We sell network cabinets to installers who fit out small offices, shops and schools. They need a lockable 9U wall-mounted rack cabinet for switches, patch panels and recorders, used indoors.

1. Takes 9U of 19-inch equipment to EIA-310 / IEC 60297 on M6 cage nuts, fixed at front and rear: 450 mm clear between the fixings, hole columns 465.1 mm apart. The fixings must move front to back in steps of 25 mm or less.
2. Leaves 450 mm behind the front fixing face for equipment and plugs, and 60 mm in front for cords.
3. Carries 60 kg without permanent set, even with all of it on the front fixings. The wall is masonry, with M8 anchors.
4. Body 600 mm wide and 600 mm deep, to line up with the cabinets it hangs above or below. Fittings may stand 10 mm proud, keys out. Height 570 mm at most.
5. No more than 26 kg empty. It ships knocked down and goes together with hand tools.
6. Two people hang it without seeing the wall behind. It must find its place from 20 mm off to either side, and stay up by itself while the anchors are drilled.
7. Status lights can be read with the door shut. The door opens 180 degrees.
8. Both sides come off without tools, at 15 N or less per finger. Door and sides lock.
9. Sheds 80 W at a 10 K rise without fans. Two 120 mm fans (holes on a 105 mm square) can be added.
10. IP20. Exposed metal bonded to the building's earth: 0.1 ohm or less at 25 A.
11. 4,000 a year, at a factory cost of 80 euros or less.

We have a general sheet-metal works: laser, punching, presses, folding, welding, machining, wet and powder paint, and an assembly hall. Regular suppliers cover mouldings, castings, extrusions, glass, rubber, springs, plating, locks, electrical parts and fasteners.

## Design

**What hangs on the wall**

1. *Load case.* The brief asks for 60 kg. The worst case has all of it on the front rails, 511 mm from the wall. With about 23 kg of cabinet some 320 mm out, the moment is 60 × 9.81 × 0.511 + 23 × 9.81 × 0.32 = 373 N m. Anchors 364 mm apart in height then see 373 / 0.364 / 2 = about 510 N of pull at each upper one, and 83 × 9.81 / 4 = about 205 N of shear each.

2. *Two welded side frames, with the rest screwed, hung or latched on.* A fully welded box is stiff but cannot ship knocked down. Frames screwed at their corners ship smallest, but 0.3 mm of slip between two screws 20 mm apart becomes about 7.5 mm of droop 500 mm out. So I weld only the corners that carry the moment: two uprights and two depth beams a side. One frame serves left and right, which saves a jig and helps the cost aim.

3. *Beams that are deep where they are welded.* Each beam takes a quarter of the load, 147 N at the front rail. As a plain cantilever with no help from the front upright, it sees 147 × 0.425 = 62 N m at the rear upright. A channel with a level 18 mm outer web would reach about 150 MPa there. Raising that web to 36 mm at the ends brings it to about 78 MPa. The worst section is now where the web has come down to 18 mm: 147 × 0.32 = 47 N m, about 112 MPa. In 1.2 mm sheet that would be about 175 MPa, so the beams are 1.9 mm thick. The low middle leaves nearly half of each side vent beside it open.

4. *Solid steel at the anchors.* The rear uprights are 1.52 mm; the front ones are 1.21 mm. A 6.35 mm pad behind each keyhole bridges the 2.8 mm by which the covers stand behind the frame, plus the 2.28 mm hanger strip on the wall.

**Hanging it blind**

5. *A hanger first, then anchors.* With anchors alone, somebody holds 23 kg while another drills. With a hanger alone, two hooks would carry the loaded cabinet. So a strip with two 36 mm hooks holds the empty cabinet, and four M8 anchors carry the load. The notches in the top cover flare to 88 mm and find a hook (88 − 36) / 2 = 26 mm aside. A screw in each hook stops the cabinet from lifting off.

**Room for equipment, cords and fans**

6. *Rails on the beams.* Four 1.52 mm angle rails have 27 square holes each and stand 451.5 mm apart. Their screws form threads in a row of extruded holes, 20 mm apart, in the beams' inner webs. Sliding clamps would give any depth, but add loose parts and can creep. The front rail face stands 504 mm ahead of the rear panel. The nearest door part, the lock, is 68 mm in front of it.

7. *Height.* The body is 506 mm high, with about 52 mm between the 9U space and the top cover. A 25 mm fan fits there, so the fans need no housing on the roof.

8. *Covers as trays.* Both covers are 1.21 mm trays with 38 mm skirts, folded alike. The top one adds fan grilles and hook notches, and has fewer side vents. Vents are 4 mm wide and grille slots 5 mm, well under IP20's 12.5 mm ball.

**A door that shows the lights and folds right back**

9. *Glass between two strips.* A full steel frame needs two more members and four corner joints. I use a 4 mm toughened pane with a steel strip at each side, held by eight bushed studs on rubber. The glass stays clear where acrylic would scratch.

10. *Pivots in the covers.* Bought surface hinges would stand proud of the body. Instead, 6 mm pins stand 7.5 mm in from the side and 8 mm behind the face, and the door swings 203 degrees. The upper pin is sprung: 10 N at rest, 16 N when pulled down 8.5 mm to free the door.

**Sides that lift out**

11. *Tabs below, latches above.* Each side panel drops two tabs behind the bottom skirt and tips home; two sprung bolts click into the uprights. The latch spring gives 3.1 N at rest and 5.4 N at its 6 mm stroke. At 16,000 latches a year, an injection mould pays for itself.

12. *Thin sheet where nothing is carried.* Side panels, rear panel and entry blanks are 0.76 mm. In 1.21 mm they would add about 2.5 kg and use up nearly all the mass allowance.

**Earth through paint**

13. Toothed screw flanges on masked seats bond covers, rails, blanks and rear panel. Leads bond the panels, the hinge strip and the two frames, with push-on ends where parts lift off. A braid along the pane bonds the lock strip.

**Making**

- Covers, uprights, side and rear panels, door strips: turret punch and brake, with no dedicated dies. Corners need reliefs, and inside radii equal the thickness.
- Beams and rails: pierced and cropped from coil, then folded; 16,000 of each a year carry the dies. Pads, blanks and hanger: stamped.
- Frames: welded in a jig, then powder coated.
- Latch bezel and case in ABS, bolt in acetal: moulded, with 1 degree of draft on the deep walls.
- Pin guides: laser cut, formed, then drilled in line.
- Upper pin bent from rod, lower pin turned; both zinc plated. Gaskets: die-cut EPDM.
- Bought: drilled toughened pane, cam locks with keys, weld studs, bushes, screws, clips, spring pins and earth terminals. Springs are coiled to my sizes.

**Assembly**

1. Weld two uprights, two beams and two pads into each frame; add the earth studs; coat.
2. Weld the studs, earth tabs and pin guides to the door strips and coat them; then build the door with gaskets, pane, lock, pins and braid.
3. Fit latches and locks to the side panels.
4. Screw the rails to the frames.
5. Stand the frames on the bottom cover, add the top cover, and tighten eight M6 and four M4 screws. Slots take up the frames' length.
6. Screw on the rear panel and entry blanks.
7. Screw the hanger to the wall, lower the cabinet onto it, and fit the hook screws.
8. Drill and fit the anchors with the side panels off.
9. Hang the door, connect the earth leads and fit the panels.

**Check against the brief**

1. Rack interface: met. 27 holes a rail, 451.5 mm clear, columns 465.1 mm apart, 20 mm steps.
2. Equipment room: met. 504 mm behind and 68 mm in front, with the rails as placed.
3. 60 kg without set: to be tested. The beam sums above leave out twist and local peaks; with those I estimate 170 MPa at most and 1.8 mm of droop at 60 kg, all on the front rails. DC01 has about 200 MPa and doesn't promise even that; 200 / 170 = 1.2 is a thin margin. So the beams and uprights are HC340LA: 340 / 170 = 2.0. The beam sums also leave out the cabinet's own weight, which adds 72 N m to the equipment's 301 at the wall. If the estimate grew by that 24%, 340 / 211 = 1.6 would remain, and a proof load of twice the rating could leave a set. Collars and formed threads in this steel need a trial.
4. Size: met. The body is 600 × 600 mm; pads stand 3.6 mm proud and locks 2.5 mm. Height is 512.6 mm over the screw heads.
5. Mass: met. Sheet, glass and paint sum to about 23 kg, which the specification states; the first one must be weighed. Knocked down, hand tools: met, with two hex keys and an 8 mm spanner besides the wall tools.
6. Hanging: met, 26 mm to either side. Staying up empty: met. Each hook sees about 82 N of pull, at most 22 mm from its root, and 113 N down, 5 mm out: (82 × 22 + 113 × 5) / (36 × 2.28² / 6) = about 76 MPa, against about 200 for DC01. The hanger must never carry equipment. Someone may still load the cabinet before the anchors are in, and a safe hold for that is missed: the hanger is sized for the empty cabinet only. With the hooks 0.44 m above the foot of the lower pads, each would see 373 / 0.44 / 2 = about 420 N of pull, five times that of the empty cabinet, and 83 × 9.81 / 2 = about 410 N down. Hanger, wall screws and skirt have to be sized and tested for all 83 kg, with the 60 kg of equipment on the front rails.
7. Lights: met across the 394 mm between the strips. From straight ahead the strips hide the outer 28 mm at each side of a 450 mm front, so lights there must be read at an angle. Door: met, 203 degrees. A safe stop for the open door is missed: at the end it meets the upright only 8 mm from the pivot, where a 50 N push at the free edge becomes 50 × 591 / 8 = about 3.7 kN, so it must not be leant on there. It needs a stay that takes a push at the free edge and still allows 180 degrees; its fixing points have to be worked out.
8. Sides: met on spring force, 5.4 N a finger; friction, and the pull that frees the earth lead's push-on end, are to be tested. A common push-on end takes up to 80 N, 40 N each for finger and thumb, so the leads have low-force ones with a catch, bought at 30 N or less: 15 N each. Three locks: met.
9. 80 W: to be tested. About 1.6 m² of skin at 5 W/m²K sheds 80 W at 10 K, and the vents add to that. Fan seats: met, 105 mm squares.
10. IP20: met on the wall with the blanks fitted; with both shut, the largest gap, at the pane's upper and lower edges, is 8 mm. With a blank off for cables the entry is 42 mm wide, so each blank has a second pair of holes, 15 mm aside. Once the cables are through, it goes back on these and leaves them a slot of 21 − (26 − 15) = 10 mm. Earth bond: to be tested.
11. Cost: not costed; parts, finishes and assembly time have to be priced against the 80 euros before release. Like-made covers, one frame for both sides, threads formed in the beams and thin panels serve it.

**Next**

The model that follows has neither a stay for the door nor a hanger for the loaded cabinet. Both hold up its release, as do the trial of the frames' collars and formed threads, and the costing.

design.py (build123d, millimetres) builds the pieces and their assembly, and ends with product, the parts list, where each made piece names the folder of its shop programs. Its other words: bodies: what moves as one, the first standing still; joins: how the copies of a body hold; joints: a tree, each at 0 in the pose drawn; after: joints that move first; holds_by: the pair that keeps a setting, or hand, or load; lifts_off: kept on by its weight, or free to be pulled out; flexible: thin and springy; stops: copies that meet at the end of a range; springs: their two ends; cables: drawn only; order: each copy with the way it comes from, and how far; show: about six seconds of the product at work; stands: false if it is held, hung or bolted down; mounted: what a wall, door or bench holds; slack: loose by nature, but captive; carries: the load of its use; yearly: how many are made in a year; spec: the ratings, loads, sizes and flows of such a product; turn: leaves its place by turning. Part 1 of 2:

FILE: design.py
"""9U wall-mounted 19-inch rack cabinet, 600 x 600, with a glass door and two lift-out side panels."""
from math import cos, radians, sin, sqrt, tan

from build123d import *


WIDTH, DEPTH, HEIGHT = 600, 600, 506  # 512.6 high over the screw heads
THIN, SHEET, HEAVY = 0.76, 1.21, 1.52  # steel gauges; a bend's inside radius is one thickness
RELIEF, SLIT = 0.8, 3  # a bend relief reaches this far past the bend, and is this wide
CORNER_GAP = 0.3  # between flanges that meet
CORNER = 2  # radius on loose plates
M4, M5, M6 = 4, 5, 6
M4_CLEAR, M6_CLEAR = 4.5, 6.6
M4_LOOSE = 5.5  # where bends and welds lie between a hole and its thread
M6_PILOT, M6_SLOT = 5.4, (10, 7)  # a collar's bore for a thread-forming screw; a slot that takes up a frame's length
COLLAR = {M4: SHEET, M6_PILOT: 1.9}  # the height of an extruded hole, by its bore
M4_HEAD, M6_HEAD = (9.4, 2.2), (13.6, 3.3)  # flange and height; teeth under the flange earth each sheet to the next
MID = M6_HEAD[1] + HEIGHT / 2
SIDE, FRONT, BACK = WIDTH / 2, -DEPTH / 2, DEPTH / 2

# Side frames
FRAME_X, FRAME_FRONT, FRAME_BACK = SIDE - 2, FRONT + 18.2, BACK - 2.8  # screwed to the covers' lips, and clear of their skirts
FRAME_Y, FRAME_DEPTH = (FRAME_FRONT + FRAME_BACK) / 2, FRAME_BACK - FRAME_FRONT
UPRIGHT, UPRIGHT_LENGTH = 54, HEIGHT - 2 * (SHEET + 0.5)
OPENING = FRAME_DEPTH - 2 * UPRIGHT
REBATE, REBATE_LENGTH = 12, 316  # the lip that stops a side panel; it ends short of the keyholes, to let drill and socket pass
JAMB, JAMB_LENGTH = 34.5, 446  # the front flange, where the door's cam passes behind it
KEYHOLE_X, KEYHOLE_Z, KEYHOLE_D, KEYHOLE_SLOT = 274, 182, 17, (34, 10)  # for M8 through-bolts with 24 mm washers, drilled through the slot's top
PAD, PAD_X = (37, 52, 6.35), 276.5  # backs a keyhole, so that the anchor clamps solid steel to the wall
WALL_Y = FRAME_BACK + PAD[2]
KEEPER = (17, 7.8)  # the slot that takes a latch's tongue
EARTH_Y, EARTH_Z = 32, 190
BEAM_X, BEAM_WEB, BEAM_LIP, BEAM_OUTER = 246, 26, 18, 284.5  # its outer web is welded to the edges of the uprights' second flanges
BEAM_THICK, HAUNCH, HAUNCH_RUN = 1.9, 36, 100  # the outer web rises toward the uprights, to carry the rated load
BEAM_LENGTH, HAUNCH_Y = FRAME_DEPTH - 2 * HEAVY, OPENING / 2 - 6
BEAM_PITCH, BEAM_HOLES = 20, 22
COVER_SCREW_X, COVER_SCREW_Y = 264, 246

# Rails, to EIA-310 / IEC 60297
UNITS, U, U_STEP, SQUARE, COLUMNS, CLEAR = 9, 44.45, 15.875, 9.5, 465.1, 451.5
RAIL_LENGTH, RAIL_FACE, RAIL_LEG, RAIL_SCREW = 498, BEAM_X - CLEAR / 2, 35, 25
RAIL_SCREW_Z = HEIGHT / 2 - SHEET - BEAM_WEB / 2
RAIL_SLOT, RAIL_SLOT_PITCH, RAIL_SLOTS = (20, M6_CLEAR), 30, 14
RAIL_FRONT, RAIL_REAR = -9.5 * BEAM_PITCH, 0.5 * BEAM_PITCH  # the beam holes in use

# Covers
SKIRT, RETURN, RETURN_LENGTH = 38, 10.5, OPENING - 24
BEVEL, BEVEL_ANGLE, BEVEL_RELIEF = 19, 50, 3
BEVEL_Y = FRONT + BEVEL / tan(radians(BEVEL_ANGLE))
LIP, LIP_LENGTH, LIP_SCREW_X, LIP_SCREW_Z = 52, 566, 275, 46.5
VENT, VENT_SLANT, VENT_Z = (30, 4), 45, 18
TOP_VENTS, BOTTOM_VENTS = (26, 16.8), (30, 15.4)  # count and pitch along each side
FRONT_VENTS, FRONT_VENT_PITCH, FRONT_VENT_UP, FRONT_VENT_DOWN = 27, 15, 7.5, 17.5  # they run over the bevel's edge
ENTRY, ENTRY_Y, BLANK, BLANK_SCREWS = (315, 42), 214, (345, 52), 330
BLANK_SHIFT = 15  # a second pair of holes sets a blank this far over, which leaves a 10 mm slot for cables
FAN_PITCH, FAN_HOLES = 200, 105  # seats for two 120 mm fans
GRILLE_RADII, GRILLE_SLOT, GRILLE_SPOKE = (17, 27, 37, 47, 57), 5, 5

# Rear panel and wall hanger
REAR, REAR_FLANGE, REAR_FLANGE_LENGTH, REAR_SCREWS = (514, 422), 10, 486, (504, 400)
HANGER, HANGER_TOP = (490, 51), 19  # holds the empty cabinet while the anchors go in; its top is this far over the hooks' seats
HANGER_THICK, ANCHOR_SINK = 2.28, 12.6  # takes 6 mm countersunk screws under its face
ANCHOR_D, ANCHOR_PITCH, ANCHOR_Y = 9.5, 68, 7
HOOK_PITCH, HOOK_WIDTH, HOOK_RISE, HOOK_HOLE = 400, 36, 14, 8
HOOK_PLAY, HOOK_LEAN = 0.8, 15  # a hook leans away from the wall, and so leads the skirt in
HOOK_SEAT = WALL_Y - BACK + SHEET  # from the wall to the inside of the skirt, which rests on a 45 degree joggle
HOOK_ROOT = -HOOK_SEAT - HANGER_THICK - RELIEF
HOOK_NOTCH = (HOOK_WIDTH + 16, 18)  # in the top cover's rear skirt; it flares at 45 degrees
HOOK_SLOT, HOOK_SLOT_UP = (22, 6), 10  # above the notch; a screw in the hook enters it, so that the cabinet can't lift off

# Side panels and their latches
PANEL, PANEL_DEPTH = (OPENING - 3, HEIGHT - 2 * SKIRT - 3), 18
PANEL_TAB, PANEL_LOCK_Y, PANEL_EARTH = 10, 402, (215, 30)
PANEL_FOOT = (12, 12)  # high and deep: the foot is no deeper than its tabs, so it can't stand with them outside the skirt
CAM_SLOT, CAM_SLOT_Z = (56, 3.6), 13.2
LATCH_X, LATCH_Z, LATCH_STROKE = 200, 145.5, 6
LATCH_Y = HEIGHT / 2 - SKIRT + LATCH_Z
LATCH_HOLE, BOLT_SLOT, BOLT_SLOT_Z = (28.5, 26.2), (15, 7.1), 10.55  # the hole lets the bezel's legs spread over the case
BEZEL, BEZEL_WINDOW, BEZEL_RIM, BEZEL_LEG, BARB = (50, 30), (24, 21.4), 0.7, 10, 0.8
WALL, RIB, ROUND, DRAFT = 1.5, 0.9, 0.4, 1  # of the mouldings
CASE_FROM, CASE_TO, CASE_WIDTH, CASE_DEPTH = -27, 22, 21, 15.5
BARB_Z = CASE_DEPTH + 0.3  # leaves room for the panel's paint
BOLT_TAIL, CUP_FROM, BOLT_WIDTH, BOLT_FACE, BOLT_DEPTH = -13.5, -7.5, 17.4, 1, 13.7
CUP_TO = CASE_TO - WALL
TONGUE_TIP, TONGUE_WIDTH, TONGUE_FACE, TONGUE_BACK, TONGUE_RAMP = OPENING / 2 - LATCH_X + 4, 14, 7.4, BOLT_DEPTH, (4.8, 5.8)
LATCH_SPRING = {"wire": 0.6, "outer": 9, "active_coils": 5, "free_length": 26, "fitted_length": CUP_FROM - CASE_FROM - WALL}
LATCH_SPRING_Z, SPRING_POCKET = 8.5, LATCH_SPRING["outer"] + 1

# Door
DOOR_SIDE, DOOR_GAP, STRIP = SIDE - 1, 4, 102
DOOR_HEIGHT = HEIGHT - 2 * (SKIRT + DOOR_GAP)
STRIP_X = DOOR_SIDE - STRIP / 2
HINGE_DEPTH, LOCK_DEPTH = 13.5, FRAME_FRONT - SHEET - FRONT  # the lock strip shuts against the covers' lips
DOOR_LOCK_X, DOOR_LOCK_Z = -237, 12
GLASS, RUBBER = (440, DOOR_HEIGHT - 8, 4), 1.5
GLASS_STUD_X, GLASS_STUD_Z, GLASS_HOLE = 207, (-165, -55, 55, 165), 8  # bushed studs through the pane carry it
GASKET = GLASS[0] / 2 - DOOR_SIDE + STRIP  # as wide as the pane laps a strip
BUSH, BUSH_FLANGE = (7, M5, 4), (11, M5, 1)
DOOR_EARTH, LINK_EARTH = (245, 40), (235, 160)  # tabs for the door's lead, and for the link between its strips
PIVOT_X, PIVOT_Y, PIN, PIN_HOLE, PIN_OUT = 292.5, FRONT + 8, 6, 6.3, 11
PIN_STROKE, PIN_DROP, PIN_TAIL, PIN_BEND = 8.5, 62, 30, 9  # the upper pin's bent tail lies this far under the door's top
SPRING_PIN_D, SPRING_PIN_L, SPRING_PIN_WALL, SPRING_PIN_CHAMFER, SPRING_PIN_SLOT = 2, 10, 0.4, 0.45, 0.24  # ISO 8752, across the upper pin
CROSS_PIN_PROUD = 1.5  # on the side of the strip's flange
PIN_SPRING = {"wire": 0.8, "outer": 8.2, "active_coils": 13, "free_length": 39, "fitted_length": 24}  # 10 to 16 N
GUIDE_TOP = SHEET + SPRING_PIN_D + PIN_STROKE  # these three from the strip's end face, inward
CROSS_PIN_Z = (SHEET + SPRING_PIN_D / 2, GUIDE_TOP + 3.5)
GUIDE_BOTTOM = CROSS_PIN_Z[1] + SPRING_PIN_D / 2 + PIN_SPRING["fitted_length"] + SHEET
GUIDE_WIDTH, GUIDE_LEG, GUIDE_OFFSET = 18, 12.5, 4.5
THRUST, GROOVE, E_CLIP = (12, 6.4, 1.6), (4, 0.75), (9, 0.7)
PIN_COLLAR, PIN_SHANK, E_CLIP_Z = (9, DOOR_GAP - THRUST[2]), 16, GUIDE_TOP + SHEET + 0.6  # of the lower pin
WASHER, SPRING_WASHER, STUD_FLANGE = (10, 5.3, 1), (9.2, 5.1, 1.2), 1  # the spring washer is drawn flat and closed
STUD_LENGTH = 16

# Cam locks (19 x 16 barrel, cam 35, offset 4) and keys
LOCK_D, LOCK_FLAT, LOCK_LENGTH, LOCK_HEAD, PLUG_D, LOCK_PLAY = 19, 16, 16, (23, 2.5), 13, 0.2
CAM, CAM_WIDTH, CAM_THICK, CAM_OFFSET, CAM_SQUARE, PLUG_STUD = 35, 16, 2, 4, 7, 8
CAM_Z = -LOCK_LENGTH - LOCK_PLAY
BLADE, BLADE_IN, BOW, BOW_FROM, EYE, EYE_Z = (7.5, 2), 16, (21, 22, 4), 6, (11, 3.2), 23.5
RING_D, RING_BORE, RING_THICK = 22, 18.4, 2.6

# Ends of the earth leads, for 1.5 to 2.5 mm2: M5 rings on the frames, and push-on receptacles for 6.3 mm tabs on what lifts off
TERMINAL_HOLE, TERMINAL_RING, TERMINAL_THICK, TERMINAL_BARREL = 5.3, 9.5, 0.8, (4, 4.8)
SLEEVE_FROM, SLEEVE = 7.3, (4.9, 10.5)
TAB, TAB_FOOT, TAB_STEP, TAB_TIP = (6.3, 0.8), 4, 3, 17
TAB_HOLE_X, TAB_HOLE = TAB_TIP - 4, 1.8  # takes the receptacle's catch
RECEPTACLE, RECEPTACLE_WALL, RECEPTACLE_FROM = (8, 7.5), 0.4, 9.5
RECEPTACLE_GAP, RECEPTACLE_BARREL = TAB[1] - 0.2, (3.8, 11)  # its spring jaws stand closer than a tab is thick

UP = (Align.CENTER, Align.CENTER, Align.MIN)
DOWN = (Align.CENTER, Align.CENTER, Align.MAX)
FROM_X = (Align.MIN, Align.CENTER)
CUT = Mode.SUBTRACT


def relief(t):
    """From the outside of a square bend to the far side of its relief."""
    return 2 * t + RELIEF


def folded(plane, points, t, length):
    """A folded sheet, centred on the plane: one face runs through the points, and the metal lies to their left."""
    left = [Vector(a[1] - b[1], b[0] - a[0]).normalized() for a, b in zip(points, points[1:])]
    far = [(a + b) * t / (1 + a.dot(b)) + p for p, a, b in zip(points, left[:1] + left, left + left[-1:])]
    with BuildPart() as sheet:
        with BuildSketch(plane) as section:
            Polygon(*points, *far[::-1], align=None)
            for near, beyond, a, b in zip(points[1:], far[1:], left, left[1:]):
                for corner, radius in zip((near, beyond), (2 * t, t) if a.cross(b).Z > 0 else (t, 2 * t)):
                    fillet(section.vertices().sort_by_distance(corner)[0], radius)
        extrude(amount=length / 2, both=True)
    return sheet.part


def pan(width, height, depth, t):
    """A sheet with four flanges toward +z and relieved corners."""
    with BuildPart() as part:
        for plane, across, along in ((Plane.XZ, width / 2, height), (Plane.YZ, height / 2, width)):
            add(folded(plane, [(-across, depth), (-across, 0), (across, 0), (across, depth)], t, along - 2 * relief(t)))
        with BuildSketch(Plane.XY.offset(relief(t))):
            Rectangle(width, height)
            Rectangle(width - 2 * t, height - 2 * t, mode=CUT)
            with GridLocations(width - 2 * t - CORNER_GAP, 0, 2, 1):
                Rectangle(CORNER_GAP, height, mode=CUT)
        extrude(amount=depth - relief(t))
    return part.part


def raise_collar(d, t):
    """An extruded hole at each current location; those of size M4 are tapped."""
    Cylinder((d + t) / 2, t + COLLAR[d], align=UP)
    Cylinder(d / 2, t + COLLAR[d], align=UP, mode=CUT)


def lock_hole():
    with BuildSketch() as hole:
        Circle((LOCK_D + LOCK_PLAY) / 2)
        Rectangle(2 * LOCK_D, LOCK_FLAT + LOCK_PLAY, mode=Mode.INTERSECT)
    return hole.sketch


def keyhole():
    with BuildSketch() as hole:
        Circle(KEYHOLE_D / 2)
        SlotOverall(*KEYHOLE_SLOT, rotation=90)
    return hole.sketch


def on_bevel(distance):
    """The point (y, z) this far up a cover's bevel."""
    return BEVEL_Y - distance * cos(radians(BEVEL_ANGLE)), distance * sin(radians(BEVEL_ANGLE))


def grille_arc(radius):
    """The angle between the end centres of a grille's slot; four make a ring."""
    return 90 - (GRILLE_SPOKE + GRILLE_SLOT) / radians(radius)


def make_cover(vents):
    """The tray that both covers share, open side up."""
    r, wide, root = relief(SHEET), WIDTH - 2 * (SHEET + CORNER_GAP), SHEET + RELIEF
    lip_y = FRAME_FRONT - SHEET
    ear = on_bevel(r / sin(radians(BEVEL_ANGLE)))
    with BuildPart() as cover:
        # side skirts, with their return flanges between the uprights
        with BuildSketch(Plane.YZ.offset(SIDE)):
            Polygon(ear, (BACK, r), (BACK, SKIRT), (FRONT, SKIRT), (FRONT, BEVEL), align=None)
            with Locations((FRAME_Y, SKIRT)):
                Rectangle(RETURN_LENGTH + 2 * SLIT, 2 * r, mode=CUT)
        extrude(amount=-SHEET)
        add(folded(Plane.XZ.offset(-FRAME_Y), [(SIDE, SKIRT - r), (SIDE, SKIRT), (SIDE - RETURN, SKIRT)], SHEET, RETURN_LENGTH))
        mirror(about=Plane.YZ)
        start, end = BEVEL_Y + BEVEL_RELIEF, BACK - r
        add(folded(Plane.XZ.offset(-(start + end) / 2), [(-SIDE, r), (-SIDE, 0), (SIDE, 0), (SIDE, r)], SHEET, end - start))
        # floor, bevelled front with its ledge and door stop, rear skirt
        add(folded(Plane.YZ, [on_bevel(root), (BEVEL_Y, 0), (BACK, 0), (BACK, r)], SHEET, WIDTH - 2 * r))
        add(folded(Plane.YZ, [(lip_y - root, SKIRT), (FRONT, SKIRT), (FRONT, BEVEL), on_bevel(root)], SHEET, wide))
        add(folded(Plane.YZ, [(lip_y, LIP), (lip_y, SKIRT), (lip_y - root, SKIRT)], SHEET, LIP_LENGTH))
        with Locations((0, BACK - SHEET / 2, r)):
            Box(wide, SHEET, SKIRT - r, align=UP)
        # vents
        for side in (1, -1):
            with BuildSketch(Plane((side * SIDE, FRAME_Y, VENT_Z), x_dir=(0, side, 0), z_dir=(side, 0, 0))):
                with GridLocations(vents[1], 0, vents[0], 1):
                    SlotOverall(*VENT, rotation=-VENT_SLANT)
            extrude(amount=-SHEET, mode=CUT)
        for tilt, reach in ((90, FRONT_VENT_UP), (180 - BEVEL_ANGLE, FRONT_VENT_DOWN)):
            with BuildSketch(Plane(Location((0, FRONT, BEVEL), (tilt, 0, 0)))):
                with GridLocations(FRONT_VENT_PITCH, 0, FRONT_VENTS, 1):
                    SlotOverall(2 * reach, VENT[1], rotation=90)
            extrude(amount=-2 * SHEET, mode=CUT)
        # cable entry, screw holes and door pivots
        with BuildSketch():
            with Locations((0, ENTRY_Y)):
                Rectangle(*ENTRY)
            with Locations((0, FRAME_Y)), GridLocations(2 * COVER_SCREW_X, 2 * COVER_SCREW_Y, 2, 2):
                SlotOverall(*M6_SLOT, rotation=90)
        extrude(amount=SHEET, mode=CUT)
        with Locations((0, ENTRY_Y)), GridLocations(BLANK_SCREWS, 0, 2, 1):
            raise_collar(M4, SHEET)
        with Locations((0, PIVOT_Y, SKIRT)), GridLocations(2 * PIVOT_X, 0, 2, 1):
            Hole(PIN_HOLE / 2, SHEET)
        with Locations(Location((0, lip_y, LIP_SCREW_Z), (90, 0, 0))), GridLocations(2 * LIP_SCREW_X, 0, 2, 1):
            Hole(M4_LOOSE / 2, SHEET)
    return cover.part


def make_bottom_cover():
    return make_cover(BOTTOM_VENTS)


def make_top_cover():
    with BuildSketch() as grille:
        for radius in GRILLE_RADII:
            with BuildLine(mode=Mode.PRIVATE) as arc:
                CenterArc((0, 0), radius, 45 - grille_arc(radius) / 2, grille_arc(radius))
            with PolarLocations(0, 4):
                SlotArc(arc.line.edge(), GRILLE_SLOT)
        with GridLocations(FAN_HOLES, FAN_HOLES, 2, 2):
            Circle(M4_CLEAR / 2)
    with BuildPart() as cover:
        add(make_cover(TOP_VENTS))
        with BuildSketch(), GridLocations(FAN_PITCH, 0, 2, 1):
            add(grille.sketch)
        extrude(amount=SHEET, mode=CUT)
        with BuildSketch(Plane.XZ.offset(-BACK)), Locations((0, SKIRT - HOOK_NOTCH[1])), GridLocations(HOOK_PITCH, 0, 2, 1):
            Trapezoid(HOOK_NOTCH[0] + 2 * HOOK_NOTCH[1], HOOK_NOTCH[1], 45, rotation=180, align=(Align.CENTER, Align.MAX))
            with Locations((0, -HOOK_SLOT_UP)):
                SlotOverall(*HOOK_SLOT)
        extrude(amount=SHEET, mode=CUT)
    return cover.part


def make_blank():
    with BuildPart() as blank:
        with BuildSketch():
            RectangleRounded(*BLANK, CORNER)
            with Locations((0, 0), (0, BLANK_SHIFT)), GridLocations(BLANK_SCREWS, 0, 2, 1):
                Circle(M4_CLEAR / 2, mode=CUT)
        extrude(amount=THIN)
    return blank.part


def make_upright(t):
    """The channel that all four uprights share; its outer corner is the z axis, and its ends are alike."""
    flange, rebate, root = FRAME_X - BEAM_X, FRAME_X - SIDE + PANEL_DEPTH, FRAME_X - BEAM_OUTER
    with BuildPart() as upright:
        add(folded(Plane.XY, [(-flange, 0), (0, 0), (0, UPRIGHT), (-root, UPRIGHT)], t, UPRIGHT_LENGTH))
        add(folded(Plane.XY, [(-root, UPRIGHT), (-rebate, UPRIGHT), (-rebate, UPRIGHT + REBATE)], t, REBATE_LENGTH))
        with BuildSketch(Plane.XZ.offset(-UPRIGHT)):
            with Locations((SIDE - FRAME_X - BOLT_SLOT_Z, 0)), GridLocations(0, 2 * LATCH_Z, 1, 2):
                Rectangle(*KEEPER, rotation=90)
        extrude(amount=t, mode=CUT)
    return upright.part


def make_front_upright():
    with BuildPart() as upright:
        add(make_upright(SHEET))
        with Locations((-JAMB, 0, 0)):
            Box(JAMB, 2 * SHEET, JAMB_LENGTH, align=(Align.MAX, Align.CENTER, Align.CENTER), mode=CUT)
        with Locations(Location((LIP_SCREW_X - FRAME_X, 0, 0), (-90, 0, 0))), GridLocations(0, HEIGHT - 2 * LIP_SCREW_Z, 1, 2):
            raise_collar(M4, SHEET)
    return upright.part


def make_rear_upright():
    with BuildPart() as upright:
        add(make_upright(HEAVY))
        with BuildSketch(Plane.XZ):
            with Locations((KEYHOLE_X - FRAME_X, 0)), GridLocations(0, 2 * KEYHOLE_Z, 1, 2):
                add(keyhole())
        extrude(amount=-HEAVY, mode=CUT)
        with Locations(Location((REAR_SCREWS[0] / 2 - FRAME_X, 0, 0), (-90, 0, 0))), GridLocations(0, REAR_SCREWS[1], 1, 2):
            raise_collar(M4, HEAVY)
    return upright.part


def make_beam():
    """A channel, open side up. The rails' screws go into its inner web, at x = 0; its outer web dips, to let the vents breathe."""
    width = BEAM_OUTER - BEAM_X
    with BuildPart() as beam:
        add(folded(Plane.XZ, [(0, BEAM_WEB), (0, 0), (width, 0), (width, HAUNCH)], BEAM_THICK, BEAM_LENGTH))
        with BuildSketch(Plane.YZ.offset(width)):
            Polygon((-HAUNCH_Y, HAUNCH), (HAUNCH_RUN - HAUNCH_Y, BEAM_LIP), (HAUNCH_Y - HAUNCH_RUN, BEAM_LIP), (HAUNCH_Y, HAUNCH), align=None)
        extrude(amount=-BEAM_THICK, mode=CUT)
        with Locations(Plane.YZ), Locations((0, BEAM_WEB / 2)), GridLocations(BEAM_PITCH, 0, BEAM_HOLES, 1):
            raise_collar(M6_PILOT, BEAM_THICK)
        with Locations((COVER_SCREW_X - BEAM_X, 0)), GridLocations(0, 2 * COVER_SCREW_Y, 1, 2):
            raise_collar(M6_PILOT, BEAM_THICK)
    return beam.part

def make_wall_pad():
    with BuildPart() as pad:
        with BuildSketch():
            with Locations((PAD_X - KEYHOLE_X, 0)):
                RectangleRounded(*PAD[:2], CORNER)
            add(keyhole(), mode=CUT)
        extrude(amount=PAD[2])
    return pad.part


def make_rail():
    with BuildPart() as rail:
        add(folded(Plane.XY, [(-RAIL_FACE, 0), (0, 0), (0, RAIL_LEG)], HEAVY, RAIL_LENGTH))
        with BuildSketch(Plane.XZ):  # square holes for M6 cage nuts, three in each unit
            with Locations((COLUMNS / 2 - BEAM_X, 0)), GridLocations(0, U, 1, UNITS), GridLocations(0, U_STEP, 1, 3):
                Rectangle(SQUARE, SQUARE)
        extrude(amount=-HEAVY, mode=CUT)
        with BuildSketch(Plane.YZ), Locations((RAIL_SCREW, 0)):
            with GridLocations(0, RAIL_SLOT_PITCH, 1, RAIL_SLOTS):
                SlotOverall(*RAIL_SLOT, rotation=90)
            with GridLocations(0, 2 * RAIL_SCREW_Z, 1, 2):
                Circle(M6_CLEAR / 2)
        extrude(amount=-HEAVY, mode=CUT)
    return rail.part

def make_rear_panel():
    half = REAR[1] / 2
    with BuildPart() as panel:
        add(folded(Plane.YZ, [(-half, REAR_FLANGE), (-half, 0), (half, 0), (half, REAR_FLANGE)], THIN, REAR_FLANGE_LENGTH))
        Box(REAR[0], REAR[1] - 2 * relief(THIN), THIN, align=UP)
        with GridLocations(*REAR_SCREWS, 2, 2):
            Hole(M4_LOOSE / 2, THIN)
    return panel.part


def on_hook(distance):
    """A place on the face of a hook that looks toward the wall, this far up from its knee."""
    return Location((0, HOOK_PLAY, HOOK_SEAT + HOOK_PLAY), (HOOK_LEAN, 0, 0)) * Pos(0, distance)


def make_hanger():
    """Lies on the wall at z = 0; the top cover's rear skirt rests on the hooks at y = 0."""
    knee, tip = (on_hook(distance).position for distance in (0, HOOK_RISE))
    with BuildPart() as hanger:
        with BuildSketch():
            with Locations((0, HANGER_TOP - HANGER[1] / 2)):
                RectangleRounded(*HANGER, CORNER)
            with Locations((0, HOOK_ROOT)), GridLocations(HOOK_PITCH, 0, 2, 1):
                Rectangle(HOOK_WIDTH + 2 * SLIT, HANGER[1], align=(Align.CENTER, Align.MIN), mode=CUT)
        extrude(amount=HANGER_THICK)
        with GridLocations(HOOK_PITCH, 0, 2, 1):
            add(folded(Plane.YZ, [(HOOK_ROOT, 0), (-HOOK_SEAT, 0), (knee.Y, knee.Z), (tip.Y, tip.Z)], HANGER_THICK, HOOK_WIDTH))
            with Locations(on_hook(HOOK_HOLE)):
                Hole(M4 / 2, HANGER_THICK)
            with Locations((0, ANCHOR_Y, HANGER_THICK)), GridLocations(ANCHOR_PITCH, 0, 2, 1):
                CounterSinkHole(ANCHOR_D / 2, ANCHOR_SINK / 2, HANGER_THICK, 90)
    return hanger.part


def make_side_panel():
    """Outer face on z = 0, lower edge on y = 0."""
    with BuildPart() as panel:
        with Locations((0, PANEL[1] / 2)):
            add(pan(*PANEL, PANEL_DEPTH, THIN))
        with Locations((0, -PANEL_TAB / 2, relief(THIN))), GridLocations(PANEL[0] - THIN, 0, 2, 1):
            Box(THIN, PANEL_TAB, PANEL_FOOT[1] - relief(THIN), align=UP)  # tabs that drop behind the bottom cover's skirt
        with Locations((0, 0, PANEL_FOOT[1])):
            Box(PANEL[0], 2 * PANEL_FOOT[0], PANEL_DEPTH, align=UP, mode=CUT)
        with BuildSketch():
            with Locations((0, PANEL_LOCK_Y)):
                add(lock_hole(), rotation=90)
            with Locations((0, LATCH_Y)), GridLocations(2 * LATCH_X, 0, 2, 1):
                Rectangle(*LATCH_HOLE)
        extrude(amount=THIN, mode=CUT)
        with Locations((0, LATCH_Y, BOLT_SLOT_Z)), GridLocations(PANEL[0], 0, 2, 1):
            Box(2 * THIN, *BOLT_SLOT, mode=CUT)
        with Locations((0, PANEL[1], CAM_SLOT_Z)):
            Box(CAM_SLOT[0], 2 * THIN, CAM_SLOT[1], mode=CUT)
    return panel.part


def make_latch_bezel():
    """The latch's pieces share one origin: the panel's outer face is z = 0, and the bolt shoots toward +x."""
    lean = tan(radians(DRAFT))
    root = BEZEL_WINDOW[1] / 2
    tip = root - lean * BARB_Z
    with BuildPart() as bezel:
        with BuildSketch():
            RectangleRounded(*BEZEL, 2)
        extrude(amount=-WALL, taper=5 * DRAFT)
        with BuildSketch() as rim:  # locates it in the panel
            RectangleRounded(LATCH_HOLE[0] - 0.4, LATCH_HOLE[1] - 0.4, RIB + ROUND)
            offset(rim.sketch, -RIB, mode=CUT)
            Rectangle(BEZEL_LEG + 2 * WALL, BEZEL[1], mode=CUT)
        extrude(amount=BEZEL_RIM)
        Box(*BEZEL_WINDOW, 2 * WALL, mode=CUT)
        with BuildSketch(Plane.XY.offset(-WALL)), Locations((-BEZEL_WINDOW[0] / 2 - 6, 0)):
            RegularPolygon(3, 3, rotation=180)  # shows the way to slide
        extrude(amount=0.4, mode=CUT)
        with BuildPart() as leg:  # snaps behind the case
            with BuildSketch():
                Rectangle(BEZEL_LEG, 4 * BEZEL[1])
            extrude(amount=BARB_Z + 3, taper=DRAFT)
            with BuildSketch(Plane.YZ):
                Polygon((root, 0), (root + 1.35, 0), (tip + 1.3, BARB_Z + 3), (tip + 0.3, BARB_Z + 3),
                        (tip - BARB, BARB_Z + 0.5), (tip - BARB, BARB_Z), (tip, BARB_Z), align=None)
            extrude(amount=BEZEL_LEG, both=True, mode=Mode.INTERSECT)
            mirror(about=Plane.XZ)
    return bezel.part


def make_case_hollow():
    """The bolt's track, the spring's pocket and the tongue's way out."""
    with BuildPart() as hollow:
        with BuildSketch(Plane.XY.offset(THIN)):
            with Locations((BOLT_TAIL - LATCH_STROKE, 0)):
                Rectangle(CUP_TO - BOLT_TAIL + LATCH_STROKE, CASE_WIDTH - 2 * WALL, align=FROM_X)
            with Locations((CASE_FROM + WALL, 0)):
                Rectangle(CASE_TO - CASE_FROM, SPRING_POCKET, align=FROM_X)
            with Locations((CASE_TO, 0)):
                Rectangle(4 * WALL, TONGUE_WIDTH + 0.6)
        extrude(amount=CASE_DEPTH - THIN - WALL, taper=DRAFT)
        fillet(hollow.edges() - hollow.edges().group_by(Axis.Z)[0], ROUND)
    return hollow.part


def make_latch_case():
    with BuildPart() as case:
        with BuildSketch(Plane.XY.offset(THIN)):
            for start, width in ((BOLT_TAIL - LATCH_STROKE - WALL, CASE_WIDTH), (CASE_FROM, SPRING_POCKET + 2 * WALL)):
                with Locations((start, 0)):
                    Rectangle(CASE_TO - start, width, align=FROM_X)
        extrude(amount=CASE_DEPTH - THIN, taper=DRAFT)
        with BuildSketch(Plane.XY.offset(THIN)), GridLocations(BEZEL_LEG + 1.9, 0, 2, 1):
            Rectangle(WALL, CASE_WIDTH + 2 * WALL)  # ribs beside the bezel's legs
        extrude(amount=CASE_DEPTH - THIN - 3, taper=DRAFT)
        add(make_case_hollow(), mode=CUT)
    return case.part


def make_latch_bolt():
    with BuildPart() as bolt:
        with BuildSketch(Plane.XY.offset(BOLT_FACE)), Locations((CUP_TO - 1, 0)):
            Rectangle(TONGUE_TIP - CUP_TO + 1, TONGUE_WIDTH, align=FROM_X)
        extrude(amount=TONGUE_BACK - BOLT_FACE, taper=DRAFT)
        with BuildSketch(Plane.XY.offset(TONGUE_BACK)), Locations((CUP_TO, 0)):
            Rectangle(TONGUE_TIP, TONGUE_WIDTH - 2 * WALL - 0.4, align=FROM_X)  # cored to two ribs
        extrude(amount=TONGUE_FACE + WALL - TONGUE_BACK, taper=DRAFT, mode=CUT)
        with BuildSketch(Plane.XZ):
            Polygon((CUP_TO - WALL, BOLT_FACE), (CUP_TO, BOLT_FACE), (CUP_TO + 0.5, TONGUE_FACE), (TONGUE_TIP, TONGUE_FACE), (TONGUE_TIP, TONGUE_BACK - TONGUE_RAMP[1]),
                    (TONGUE_TIP - TONGUE_RAMP[0], TONGUE_BACK), (CUP_TO - WALL, TONGUE_BACK), align=None)  # catch face and lead-in
        extrude(amount=TONGUE_WIDTH, both=True, mode=Mode.INTERSECT)
        with BuildSketch(Plane.XY.offset(BOLT_FACE)):
            with Locations((CUP_FROM, 0)):
                Rectangle(CUP_TO - CUP_FROM, BOLT_WIDTH, align=FROM_X)
            with Locations((BOLT_TAIL, 0)), GridLocations(0, SPRING_POCKET + WALL, 1, 2):
                Rectangle(CUP_FROM - BOLT_TAIL + 1, WALL, align=FROM_X)  # cheeks beside the spring
        extrude(amount=BOLT_DEPTH - BOLT_FACE, taper=DRAFT)
        with BuildSketch(Plane.XY.offset(BOLT_FACE)), Locations((BOLT_TAIL, 0)):
            Rectangle(CUP_FROM - BOLT_TAIL + 1, BOLT_WIDTH, align=FROM_X)  # apron that shuts the window
        extrude(amount=WALL, taper=DRAFT)
        with BuildSketch(Plane.XY.offset(BOLT_FACE)), Locations((CUP_FROM + WALL, 0)):
            RectangleRounded(CUP_TO - CUP_FROM - 2 * WALL, BOLT_WIDTH - 2 * WALL, 1, align=FROM_X)  # finger cup
        extrude(amount=BOLT_DEPTH - BOLT_FACE - WALL, taper=DRAFT, mode=CUT)
        fillet(bolt.edges(Select.LAST).group_by(Axis.Z)[-1], 2 * ROUND)
    return bolt.part


def make_spring(sizes):
    with BuildPart() as spring:
        Cylinder(sizes["outer"] / 2, sizes["fitted_length"], align=UP)
        Hole(sizes["outer"] / 2 - sizes["wire"])
    return spring.part


def make_latch_spring():
    return make_spring(LATCH_SPRING)


def make_pin_spring():
    return make_spring(PIN_SPRING)


def make_strip(depth):
    """A door strip, face on z = 0, folded at its ends and at its outer edge, which lies toward +x."""
    with BuildPart() as strip:
        with Locations((-STRIP / 2, 0)):
            add(pan(2 * STRIP, DOOR_HEIGHT, depth, SHEET))
        split(bisect_by=Plane.YZ.offset(-STRIP / 2))
    return strip.part


def make_lock_strip():
    with BuildPart() as strip:
        add(make_strip(LOCK_DEPTH))
        with BuildSketch(), Locations((-DOOR_LOCK_X - STRIP_X, DOOR_LOCK_Z)):
            add(lock_hole())
        extrude(amount=SHEET, mode=CUT)
        with Locations((LIP_SCREW_X - STRIP_X, 0, LOCK_DEPTH)):
            Box(12, DOOR_HEIGHT, 3, align=DOWN, mode=CUT)  # clears the lip screws
    return strip.part


def make_hinge_strip():
    with BuildPart() as strip:
        add(make_strip(HINGE_DEPTH))
        with Locations(Location((PIVOT_X - STRIP_X, 0, PIVOT_Y - FRONT), (90, 0, 0))):
            Hole(PIN_HOLE / 2, DOOR_HEIGHT)
    return strip.part


def make_pane():
    with BuildPart() as pane:
        Box(*GLASS)
        chamfer(pane.edges(), 0.5)
        with Locations(*[(0, z) for z in GLASS_STUD_Z]), GridLocations(2 * GLASS_STUD_X, 0, 2, 1):
            Hole(GLASS_HOLE / 2)
    return pane.part


def make_gasket():
    """Rubber between the pane and a strip; its holes lie on the y axis."""
    with BuildPart() as gasket:
        with BuildSketch():
            with Locations(((GLASS[0] - GASKET) / 2 - GLASS_STUD_X, 0)):
                Rectangle(GASKET, GLASS[1])
            with Locations(*[(0, z) for z in GLASS_STUD_Z]):
                Circle(GLASS_HOLE / 2, mode=CUT)
        extrude(amount=RUBBER)
    return gasket.part


def make_bush():
    with BuildPart() as bush:
        add(make_ring(*BUSH_FLANGE))
        add(Pos(0, 0, -BUSH[2]) * make_ring(*BUSH))
    return bush.part


def make_pin_guide():
    """Spot welded inside each end of the hinge strip, located by a pin through its holes; y runs inward from that end."""
    with BuildPart() as guide:
        add(folded(Plane.YZ, [(GUIDE_TOP, GUIDE_LEG), (GUIDE_TOP, 0), (GUIDE_BOTTOM, 0), (GUIDE_BOTTOM, GUIDE_LEG)], SHEET, GUIDE_WIDTH))
        with Locations(Location((GUIDE_OFFSET, 0, PIVOT_Y - FRONT - SHEET), (90, 0, 0))):
            Hole(PIN_HOLE / 2, 2 * GUIDE_BOTTOM)
    return guide.part


def make_upper_pin():
    """z = 0 is the top of the door; a finger pulls the tail down to free it."""
    with BuildPart() as pin:
        with BuildLine(Plane.XZ):
            FilletPolyline((0, PIN_OUT), (0, -PIN_DROP), (-PIN_TAIL, -PIN_DROP), radius=PIN_BEND)
        with BuildSketch(Plane.XY.offset(PIN_OUT)):
            Circle(PIN / 2)
        sweep()
        chamfer([edge for face in pin.faces().filter_by(GeomType.PLANE) for edge in face.edges()], 0.5)
        with Locations(*[Plane.YZ.shift_origin((0, 0, -z)) for z in CROSS_PIN_Z]):
            Hole(SPRING_PIN_D / 2, PIN)
    return pin.part


def make_spring_pin_pin():
    with BuildPart() as pin:
        with Locations((0, 0, -SPRING_PIN_L / 2)):
            Cylinder(SPRING_PIN_D / 2, SPRING_PIN_L)
            chamfer(pin.edges().filter_by(GeomType.CIRCLE), SPRING_PIN_CHAMFER, 0.5 * SPRING_PIN_WALL)
            Cylinder(SPRING_PIN_D / 2 - SPRING_PIN_WALL, SPRING_PIN_L, mode=Mode.SUBTRACT)
        with Locations((0, -SPRING_PIN_D / 2, -SPRING_PIN_L / 2)):
            Box(SPRING_PIN_SLOT, SPRING_PIN_D, SPRING_PIN_L, mode=Mode.SUBTRACT)
    return pin.part


def make_lower_pin():
    """z = 0 is the bottom of the door. The collar runs on a nylon washer; the shank stands in the strip's end and in its guide."""
    with BuildPart() as pin:
        with Locations((0, 0, -PIN_OUT)):
            Cylinder(PIN / 2, PIN_OUT + PIN_SHANK, align=UP)
        chamfer(pin.edges().sort_by(Axis.Z)[0], 0.5)
        Cylinder(PIN_COLLAR[0] / 2, PIN_COLLAR[1], align=DOWN)
        with BuildSketch(Plane.XZ), Locations((GROOVE[0] / 2, E_CLIP_Z + E_CLIP[1] / 2)):
            Rectangle(PIN, GROOVE[1], align=FROM_X)
        revolve(mode=CUT)
    return pin.part


def make_lock_barrel():
    with BuildPart() as barrel:
        Cylinder(LOCK_D / 2, LOCK_LENGTH, align=DOWN)
        Box(LOCK_D, LOCK_FLAT, 2 * LOCK_LENGTH, mode=Mode.INTERSECT)
        Cylinder(LOCK_HEAD[0] / 2, LOCK_HEAD[1], align=UP)
        chamfer(barrel.edges().group_by(Axis.Z)[-1], 1)
        Hole(PLUG_D / 2 + 0.05)
    return barrel.part


def make_lock_plug():
    with BuildPart() as plug:
        with Locations((0, 0, LOCK_HEAD[1])):
            Cylinder(PLUG_D / 2, LOCK_HEAD[1] - CAM_Z, align=DOWN)
            Box(BLADE[1] + 0.3, BLADE[0] + 0.3, 2 * BLADE_IN + 1, mode=CUT)
        with Locations((0, 0, CAM_Z)):
            Box(CAM_SQUARE, CAM_SQUARE, CAM_THICK - 0.1, align=DOWN)
            Cylinder(M5 / 2, PLUG_STUD, align=DOWN)
    return plug.part


def make_lock_cam():
    """Cranked: it stands back on the door, and is turned over on the side panels."""
    step = CAM_WIDTH / 2 + 2
    with BuildPart() as cam:
        with BuildSketch():
            Circle(CAM_WIDTH / 2)
            Rectangle(step, CAM_WIDTH, align=FROM_X)
            Rectangle(CAM_SQUARE + 0.1, CAM_SQUARE + 0.1, mode=CUT)
        extrude(amount=CAM_THICK / 2, both=True)
        with Locations((step + CAM_THICK / 2, 0, -CAM_OFFSET / 2)):
            Box(CAM_THICK, CAM_WIDTH, CAM_THICK + CAM_OFFSET)
        with Locations(((step + CAM) / 2, 0, -CAM_OFFSET)):
            Box(CAM - step, CAM_WIDTH, CAM_THICK)
        fillet(cam.edges().filter_by(Axis.Z).group_by(Axis.X)[-1], 5)
    return cam.part


def make_key_blade():
    tip = LOCK_HEAD[1] - BLADE_IN
    with BuildPart() as blade:
        with BuildSketch(Plane.YZ) as outline:
            with Locations((0, tip)):
                Rectangle(BLADE[0], BOW_FROM - tip, align=(Align.CENTER, Align.MIN))
            chamfer(outline.vertices().group_by(Axis.Y)[0], 2.5)
            with Locations((BLADE[0] / 2 + 0.4, tip + BLADE_IN / 2)), GridLocations(0, 2.5, 1, 4):
                RegularPolygon(1.5, 4, mode=CUT)
        extrude(amount=BLADE[1] / 2, both=True)
    return blade.part


def make_key_head():
    with BuildPart() as head:
        with BuildSketch(Plane.YZ) as outline:
            with Locations((0, BOW_FROM + BOW[1] / 2)):
                Rectangle(*BOW[:2])
            chamfer(outline.vertices().group_by(Axis.Y)[0], 4)
            fillet(outline.vertices().group_by(Axis.Y)[-1], 5)
        extrude(amount=BOW[2] / 2, both=True)
        fillet([edge for face in head.faces().filter_by(Axis.X) for edge in face.edges()], 1)
        with Locations((0, 0, EYE_Z)):
            Box(BOW[2], *EYE, mode=CUT)
    return head.part


def make_ring(outer, bore, thick):
    with BuildPart() as ring:
        Cylinder(outer / 2, thick, align=UP)
        Hole(bore / 2)
    return ring.part


def make_nut(across_flats, d, thick):
    with BuildPart() as nut:
        with BuildSketch():
            RegularPolygon(across_flats / 2, 6, major_radius=False)
            Circle(d / 2, mode=CUT)
        extrude(amount=thick)
    return nut.part


def make_button_screw(d, length, head, key):
    # the teeth under its flange are left off
    rim, dome, crown, flange = head[0] / 2, 0.37 * head[0], 0.65 * key, 0.35 * head[1]
    with BuildPart() as screw:
        with BuildSketch(Plane.XZ):
            with BuildLine():
                Polyline((crown, head[1]), (0, head[1]), (0, -length), (d / 2, -length), (d / 2, 0), (rim, 0), (rim, flange), (dome, flange))
                RadiusArc((crown, head[1]), (dome, flange), dome)
            make_face()
        revolve()
        with BuildSketch(Plane.XY.offset(head[1])):
            RegularPolygon(key / 2, 6, major_radius=False)
        extrude(amount=-0.6 * head[1], mode=CUT)
    return screw.part


def make_stud():
    with BuildPart() as stud:
        Cylinder(3.25, STUD_FLANGE, align=UP)
        Cylinder(M5 / 2, STUD_LENGTH, align=UP)
    return stud.part


def make_insert_nut():
    with BuildPart() as nut:
        add(make_nut(8, M5, 4.7))
        add(make_ring(7.5, M5, 6.2))
    return nut.part


def make_e_clip():
    # drawn as an open ring
    with BuildPart() as clip:
        add(make_ring(E_CLIP[0], GROOVE[0], E_CLIP[1]))
        Box(E_CLIP[0], 0.85 * GROOVE[0], 2 * E_CLIP[1], align=(Align.MIN, Align.CENTER, Align.CENTER), mode=CUT)
    return clip.part


def make_terminal():
    """The wire leaves along +x."""
    with BuildPart() as terminal:
        with BuildSketch():
            Circle(TERMINAL_RING / 2)
            Rectangle(SLEEVE_FROM - 0.2, 0.85 * TERMINAL_BARREL[0], align=FROM_X)
            Circle(TERMINAL_HOLE / 2, mode=CUT)
        extrude(amount=TERMINAL_THICK)
        with BuildSketch(Plane.YZ.offset(SLEEVE_FROM - 0.8)), Locations((0, TERMINAL_BARREL[0] / 2)):
            Circle(TERMINAL_BARREL[0] / 2)
            Circle(TERMINAL_BARREL[0] / 2 - TERMINAL_THICK, mode=CUT)
        extrude(amount=TERMINAL_BARREL[1])
    return terminal.part


def make_sleeve():
    with BuildPart() as sleeve:
        with BuildSketch(Plane.YZ.offset(SLEEVE_FROM)), Locations((0, TERMINAL_BARREL[0] / 2)):
            Circle(SLEEVE[0] / 2)
            Circle(TERMINAL_BARREL[0] / 2 + 0.03, mode=CUT)
        extrude(amount=SLEEVE[1])
        fillet(sleeve.edges().filter_by(GeomType.CIRCLE).group_by(Axis.X)[-1].sort_by(SortBy.RADIUS)[-1], 0.2)
    return sleeve.part


def make_tab():
    """Its foot is welded down at the origin; its blade points along +x."""
    with BuildPart() as tab:
        add(folded(Plane.XZ, [(-TAB_FOOT, 0), (TAB_FOOT, 0), (TAB_FOOT + TAB_STEP, TAB_STEP), (TAB_TIP, TAB_STEP)], TAB[1], TAB[0]))
        with Locations((TAB_HOLE_X, 0, TAB_STEP)):
            Cylinder(TAB_HOLE / 2, 4 * TAB[1], mode=CUT)
    return tab.part

def make_receptacle():
    """Pushed onto a tab, with which it shares its origin; its rolled jaws are drawn flat, and its catch is left off."""
    section = Plane((RECEPTACLE_FROM, 0, TAB_STEP + TAB[1] / 2), x_dir=(0, 1, 0), z_dir=(1, 0, 0))
    with BuildPart() as receptacle:
        with BuildSketch(section):
            RectangleRounded(RECEPTACLE[1], RECEPTACLE_GAP + 2 * RECEPTACLE_WALL, RECEPTACLE_WALL)
            Rectangle(RECEPTACLE[1] - 2 * RECEPTACLE_WALL, RECEPTACLE_GAP, mode=CUT)
            Rectangle(2, 2, align=(Align.CENTER, Align.MIN), mode=CUT)
        extrude(amount=RECEPTACLE[0])
        with BuildSketch(section.offset(RECEPTACLE[0])):
            Circle(RECEPTACLE_BARREL[0] / 2)
            Circle(RECEPTACLE_BARREL[0] / 2 - RECEPTACLE_WALL, mode=CUT)
        extrude(amount=RECEPTACLE_BARREL[1])
    return receptacle.part


def facing(origin, x, z):
    return Plane(origin, x_dir=x, z_dir=z).location


# Places. The cabinet is alike when turned over about y; each side frame is also alike from front to back.
X, Y, Z = Vector(1, 0, 0), Vector(0, 1, 0), Vector(0, 0, 1)
CENTRE, OVER, END_OVER = Pos(0, FRAME_Y, MID), Rot(0, 180, 0), Rot(180, 0, 0)
SIDES = [CENTRE, CENTRE * OVER]  # right, left
COVERS = [side * Pos(0, -FRAME_Y, -HEIGHT / 2) for side in SIDES]  # bottom, top
FRONT_UPRIGHTS = [side * Pos(FRAME_X, -FRAME_DEPTH / 2) for side in SIDES]
REAR_UPRIGHTS = [side * END_OVER * Pos(FRAME_X, -FRAME_DEPTH / 2) for side in SIDES]
BEAMS = [side * turn * Pos(BEAM_X, 0, SHEET - HEIGHT / 2) for side in SIDES for turn in (Rot(), END_OVER)]

PADS = [side * facing((KEYHOLE_X, FRAME_DEPTH / 2, z), X, Y) for side in SIDES for z in (-KEYHOLE_Z, KEYHOLE_Z)]
RAILS = [side * Pos(BEAM_X, y) * turn * Pos(0, -RAIL_SCREW) for side in SIDES for y, turn in ((RAIL_FRONT, Rot()), (RAIL_REAR, END_OVER))]
WALL_HANGER = facing((0, WALL_Y, MID + HEIGHT / 2 - SKIRT + HOOK_NOTCH[1]), X, -Y)
REAR_PANEL = facing((0, FRAME_BACK + THIN, MID), X, -Y)
PANELS = [facing((s * SIDE, FRAME_Y, MID - HEIGHT / 2 + SKIRT), -s * Y, -s * X) for s in (1, -1)]
LATCHES = [panel * Pos(s * LATCH_X, LATCH_Y) * Rot(0, 0, turn) for panel in PANELS for s, turn in ((1, 0), (-1, 180))]
DOOR_TOP = Pos(PIVOT_X, PIVOT_Y, MID + DOOR_HEIGHT / 2)
DOOR_BOTTOM = Pos(PIVOT_X, PIVOT_Y, MID - DOOR_HEIGHT / 2)
CROSS_PINS = [DOOR_TOP * facing((PIN / 2 + CROSS_PIN_PROUD, 0, -z), Y, X) for z in CROSS_PIN_Z]
GUIDES = [facing((PIVOT_X - GUIDE_OFFSET, FRONT + SHEET, MID + z), X, Y) for z in (DOOR_HEIGHT / 2, GUIDE_TOP + GUIDE_BOTTOM - DOOR_HEIGHT / 2)]
GASKETS = [facing((s * GLASS_STUD_X, FRONT + SHEET, MID), s * X, Y) for s in (1, -1)]
GLASS_STUDS = [facing((s * GLASS_STUD_X, FRONT + SHEET, MID + z), X, Y) for s in (1, -1) for z in GLASS_STUD_Z]
BUSHES = [stud * Pos(0, 0, RUBBER + GLASS[2]) for stud in GLASS_STUDS]

# Earth. Studs: lower right, upper right, upper left (for the building's earth), lower left.
EARTH_STUDS = [upright * facing((-SHEET, EARTH_Y, z), Z, -X) for upright in FRONT_UPRIGHTS for z in (-EARTH_Z, EARTH_Z)]
LUGS = [(1, 0, 180), (0, 0, 35), (3, 0, 215), (0, 1, -35), (3, 1, 145)]  # stud, layer and turn: from door, right and left panel, and from frame to frame
TERMINALS = [EARTH_STUDS[n] * Pos(0, 0, STUD_FLANGE + WASHER[2] + layer * TERMINAL_THICK) * Rot(0, 0, turn) for n, layer, turn in LUGS]
STACKS = [stud * Pos(0, 0, STUD_FLANGE + WASHER[2] + TERMINAL_THICK * sum(lug[0] == n for lug in LUGS)) for n, stud in enumerate(EARTH_STUDS)]
PANEL_TABS = [panel * Pos(s * PANEL_EARTH[0], PANEL_EARTH[1], THIN) * Rot(0, 0, turn) for panel in PANELS for s, turn in ((1, 180), (-1, 0))]  # a panel fits either side
TABS = [*[facing((s * x, FRONT + SHEET, MID + z), Z, Y) for s, (x, z) in ((1, DOOR_EARTH), (1, LINK_EARTH), (-1, LINK_EARTH))], *PANEL_TABS]
RECEPTACLES = [*TABS[:3], PANEL_TABS[0], PANEL_TABS[3]]

LOCKS = [facing((DOOR_LOCK_X, FRONT, MID + DOOR_LOCK_Z), X, -Y), *[panel * Pos(0, PANEL_LOCK_Y) * OVER for panel in PANELS]]
LOCKED, UNLOCKED = (180, 90, 90), (90, 0, 0)  # where the cams point
PLUGS = [lock * Rot(0, 0, turn) for lock, turn in zip(LOCKS, UNLOCKED)]
RIM = (BOW[0] - EYE[0]) / 2
HANG, HANG_FLAT = (sqrt(RING_BORE**2 - chord**2) / 2 for chord in (BOW[2], RIM))
RINGS = [LOCKS[0] * Pos(-(EYE[0] + RIM) / 2, BOW[2] / 2 - HANG_FLAT, EYE_Z), *[lock * Pos(0, -EYE[0] / 2 - HANG, EYE_Z) for lock in LOCKS[1:]]]
KEYS = PLUGS + [ring * facing((0, -HANG - EYE_Z - EYE[1] / 2, 0), -X, Y) for ring in RINGS]

if __name__ == "__main__":
    front_upright, rear_upright, beam, rail = make_front_upright(), make_rear_upright(), make_beam(), make_rail()
    wall_pad, blank, side_panel = make_wall_pad(), make_blank(), make_side_panel()
    gasket, bush, guide, cross_pin = make_gasket(), make_bush(), make_pin_guide(), make_spring_pin_pin()
    bezel, case, bolt, latch_spring = make_latch_bezel(), make_latch_case(), make_latch_bolt(), make_latch_spring()
    barrel, plug, cam, lock_nut = make_lock_barrel(), make_lock_plug(), make_lock_cam(), make_nut(22, LOCK_D, 3)
    blade, head, ring = make_key_blade(), make_key_head(), make_ring(RING_D, RING_BORE, RING_THICK)
    m6_screw, m4_screw = make_button_screw(M6, 10, M6_HEAD, 4), make_button_screw(M4, 8, M4_HEAD, 2.5)
    stud, washer, spring_washer, nut, insert_nut = make_stud(), make_ring(*WASHER), make_ring(*SPRING_WASHER), make_nut(8, M5, 4.7), make_insert_nut()
    terminal, sleeve, tab, receptacle = make_terminal(), make_sleeve(), make_tab(), make_receptacle()
    BOTH = (1, -1)
    assembly = Compound(children=[
        COVERS[0] * make_bottom_cover(),  # Bottom cover-1
        COVERS[1] * make_top_cover(),  # Top cover-1
        *[cover * Pos(0, ENTRY_Y, -THIN) * blank for cover in COVERS],  # Entry blank
        *[place * front_upright for place in FRONT_UPRIGHTS],  # Front upright
        *[place * rear_upright for place in REAR_UPRIGHTS],  # Rear upright
        *[place * beam for place in BEAMS],  # Beam
        *[place * wall_pad for place in PADS],  # Wall pad
        *[place * rail for place in RAILS],  # Rail
        REAR_PANEL * make_rear_panel(),  # Rear panel-1
        WALL_HANGER * make_hanger(),  # Wall hanger-1
        *[place * side_panel for place in PANELS],  # Side panel
        *[place * bezel for place in LATCHES],  # Latch bezel
        *[place * case for place in LATCHES],  # Latch case
        *[place * bolt for place in LATCHES],  # Latch bolt
        *[place * facing((CASE_FROM + WALL, 0, LATCH_SPRING_Z), Y, X) * latch_spring for place in LATCHES],  # Latch spring
        facing((-STRIP_X, FRONT, MID), -X, Y) * make_lock_strip(),  # Lock strip-1
        facing((STRIP_X, FRONT, MID), X, Y) * make_hinge_strip(),  # Hinge strip-1
        facing((0, FRONT + SHEET + RUBBER + GLASS[2] / 2, MID), X, Y) * make_pane(),  # Pane-1
        *[place * gasket for place in GASKETS],  # Glazing gasket
        *[place * guide for place in GUIDES],  # Pin guide
        DOOR_TOP * make_upper_pin(),  # Upper pin-1
        DOOR_TOP * Pos(0, 0, SHEET - GUIDE_BOTTOM) * make_pin_spring(),  # Pin spring-1
        *[place * cross_pin for place in CROSS_PINS],  # Cross pin
        DOOR_BOTTOM * make_lower_pin(),  # Lower pin-1
        DOOR_BOTTOM * Pos(0, 0, E_CLIP_Z) * make_e_clip(),  # E-clip-1
        DOOR_BOTTOM * Pos(0, 0, -DOOR_GAP) * make_ring(*THRUST),  # Thrust washer-1
        *[lock * Rot(0, 0, turn) * barrel for lock, turn in zip(LOCKS, LOCKED)],  # Lock barrel
        *[place * plug for place in PLUGS],  # Lock plug
        *[place * Pos(0, 0, CAM_Z - CAM_THICK / 2) * turn * cam for place, turn in zip(PLUGS, (Rot(), END_OVER, END_OVER))],  # Lock cam
        *[place * Pos(0, 0, CAM_Z - CAM_THICK) * OVER * nut for place in PLUGS],  # Cam nut
        *[lock * Pos(0, 0, -t) * OVER * lock_nut for lock, t in zip(LOCKS, (SHEET, THIN, THIN))],  # Lock nut
        *[place * blade for place in KEYS],  # Key blade
        *[place * head for place in KEYS],  # Key head
        *[place * Pos(0, 0, -RING_THICK / 2) * ring for place in RINGS],  # Key ring
        *[cover * Pos(s * COVER_SCREW_X, FRAME_Y + r * COVER_SCREW_Y) * OVER * m6_screw for cover in COVERS for s in BOTH for r in BOTH],  # Cover screw
        *[place * facing((-HEAVY, RAIL_SCREW, s * RAIL_SCREW_Z), Y, -X) * m6_screw for place in RAILS for s in BOTH],  # Rail screw
        *[cover * facing((s * LIP_SCREW_X, FRAME_FRONT - SHEET, LIP_SCREW_Z), X, -Y) * m4_screw for cover in COVERS for s in BOTH],  # Lip screw
        *[cover * Pos(s * BLANK_SCREWS / 2, ENTRY_Y, -THIN) * OVER * m4_screw for cover in COVERS for s in BOTH],  # Blank screw
        *[REAR_PANEL * place * OVER * m4_screw for place in GridLocations(*REAR_SCREWS, 2, 2)],  # Rear screw
        *[WALL_HANGER * Pos(s * HOOK_PITCH / 2, 0) * on_hook(HOOK_HOLE) * Pos(0, 0, HANGER_THICK) * m4_screw for s in BOTH],  # Hook screw
        *[place * stud for place in GLASS_STUDS],  # Glass stud
        *[place * bush for place in BUSHES],  # Glass bush
        *[place * Pos(0, 0, BUSH_FLANGE[2]) * washer for place in BUSHES],  # Glass washer
        *[place * Pos(0, 0, BUSH_FLANGE[2] + WASHER[2]) * insert_nut for place in BUSHES],  # Glass nut
        *[place * stud for place in EARTH_STUDS],  # Earth stud
        *[place * terminal for place in TERMINALS],  # Earth terminal
        *[place * sleeve for place in TERMINALS],  # Earth sleeve
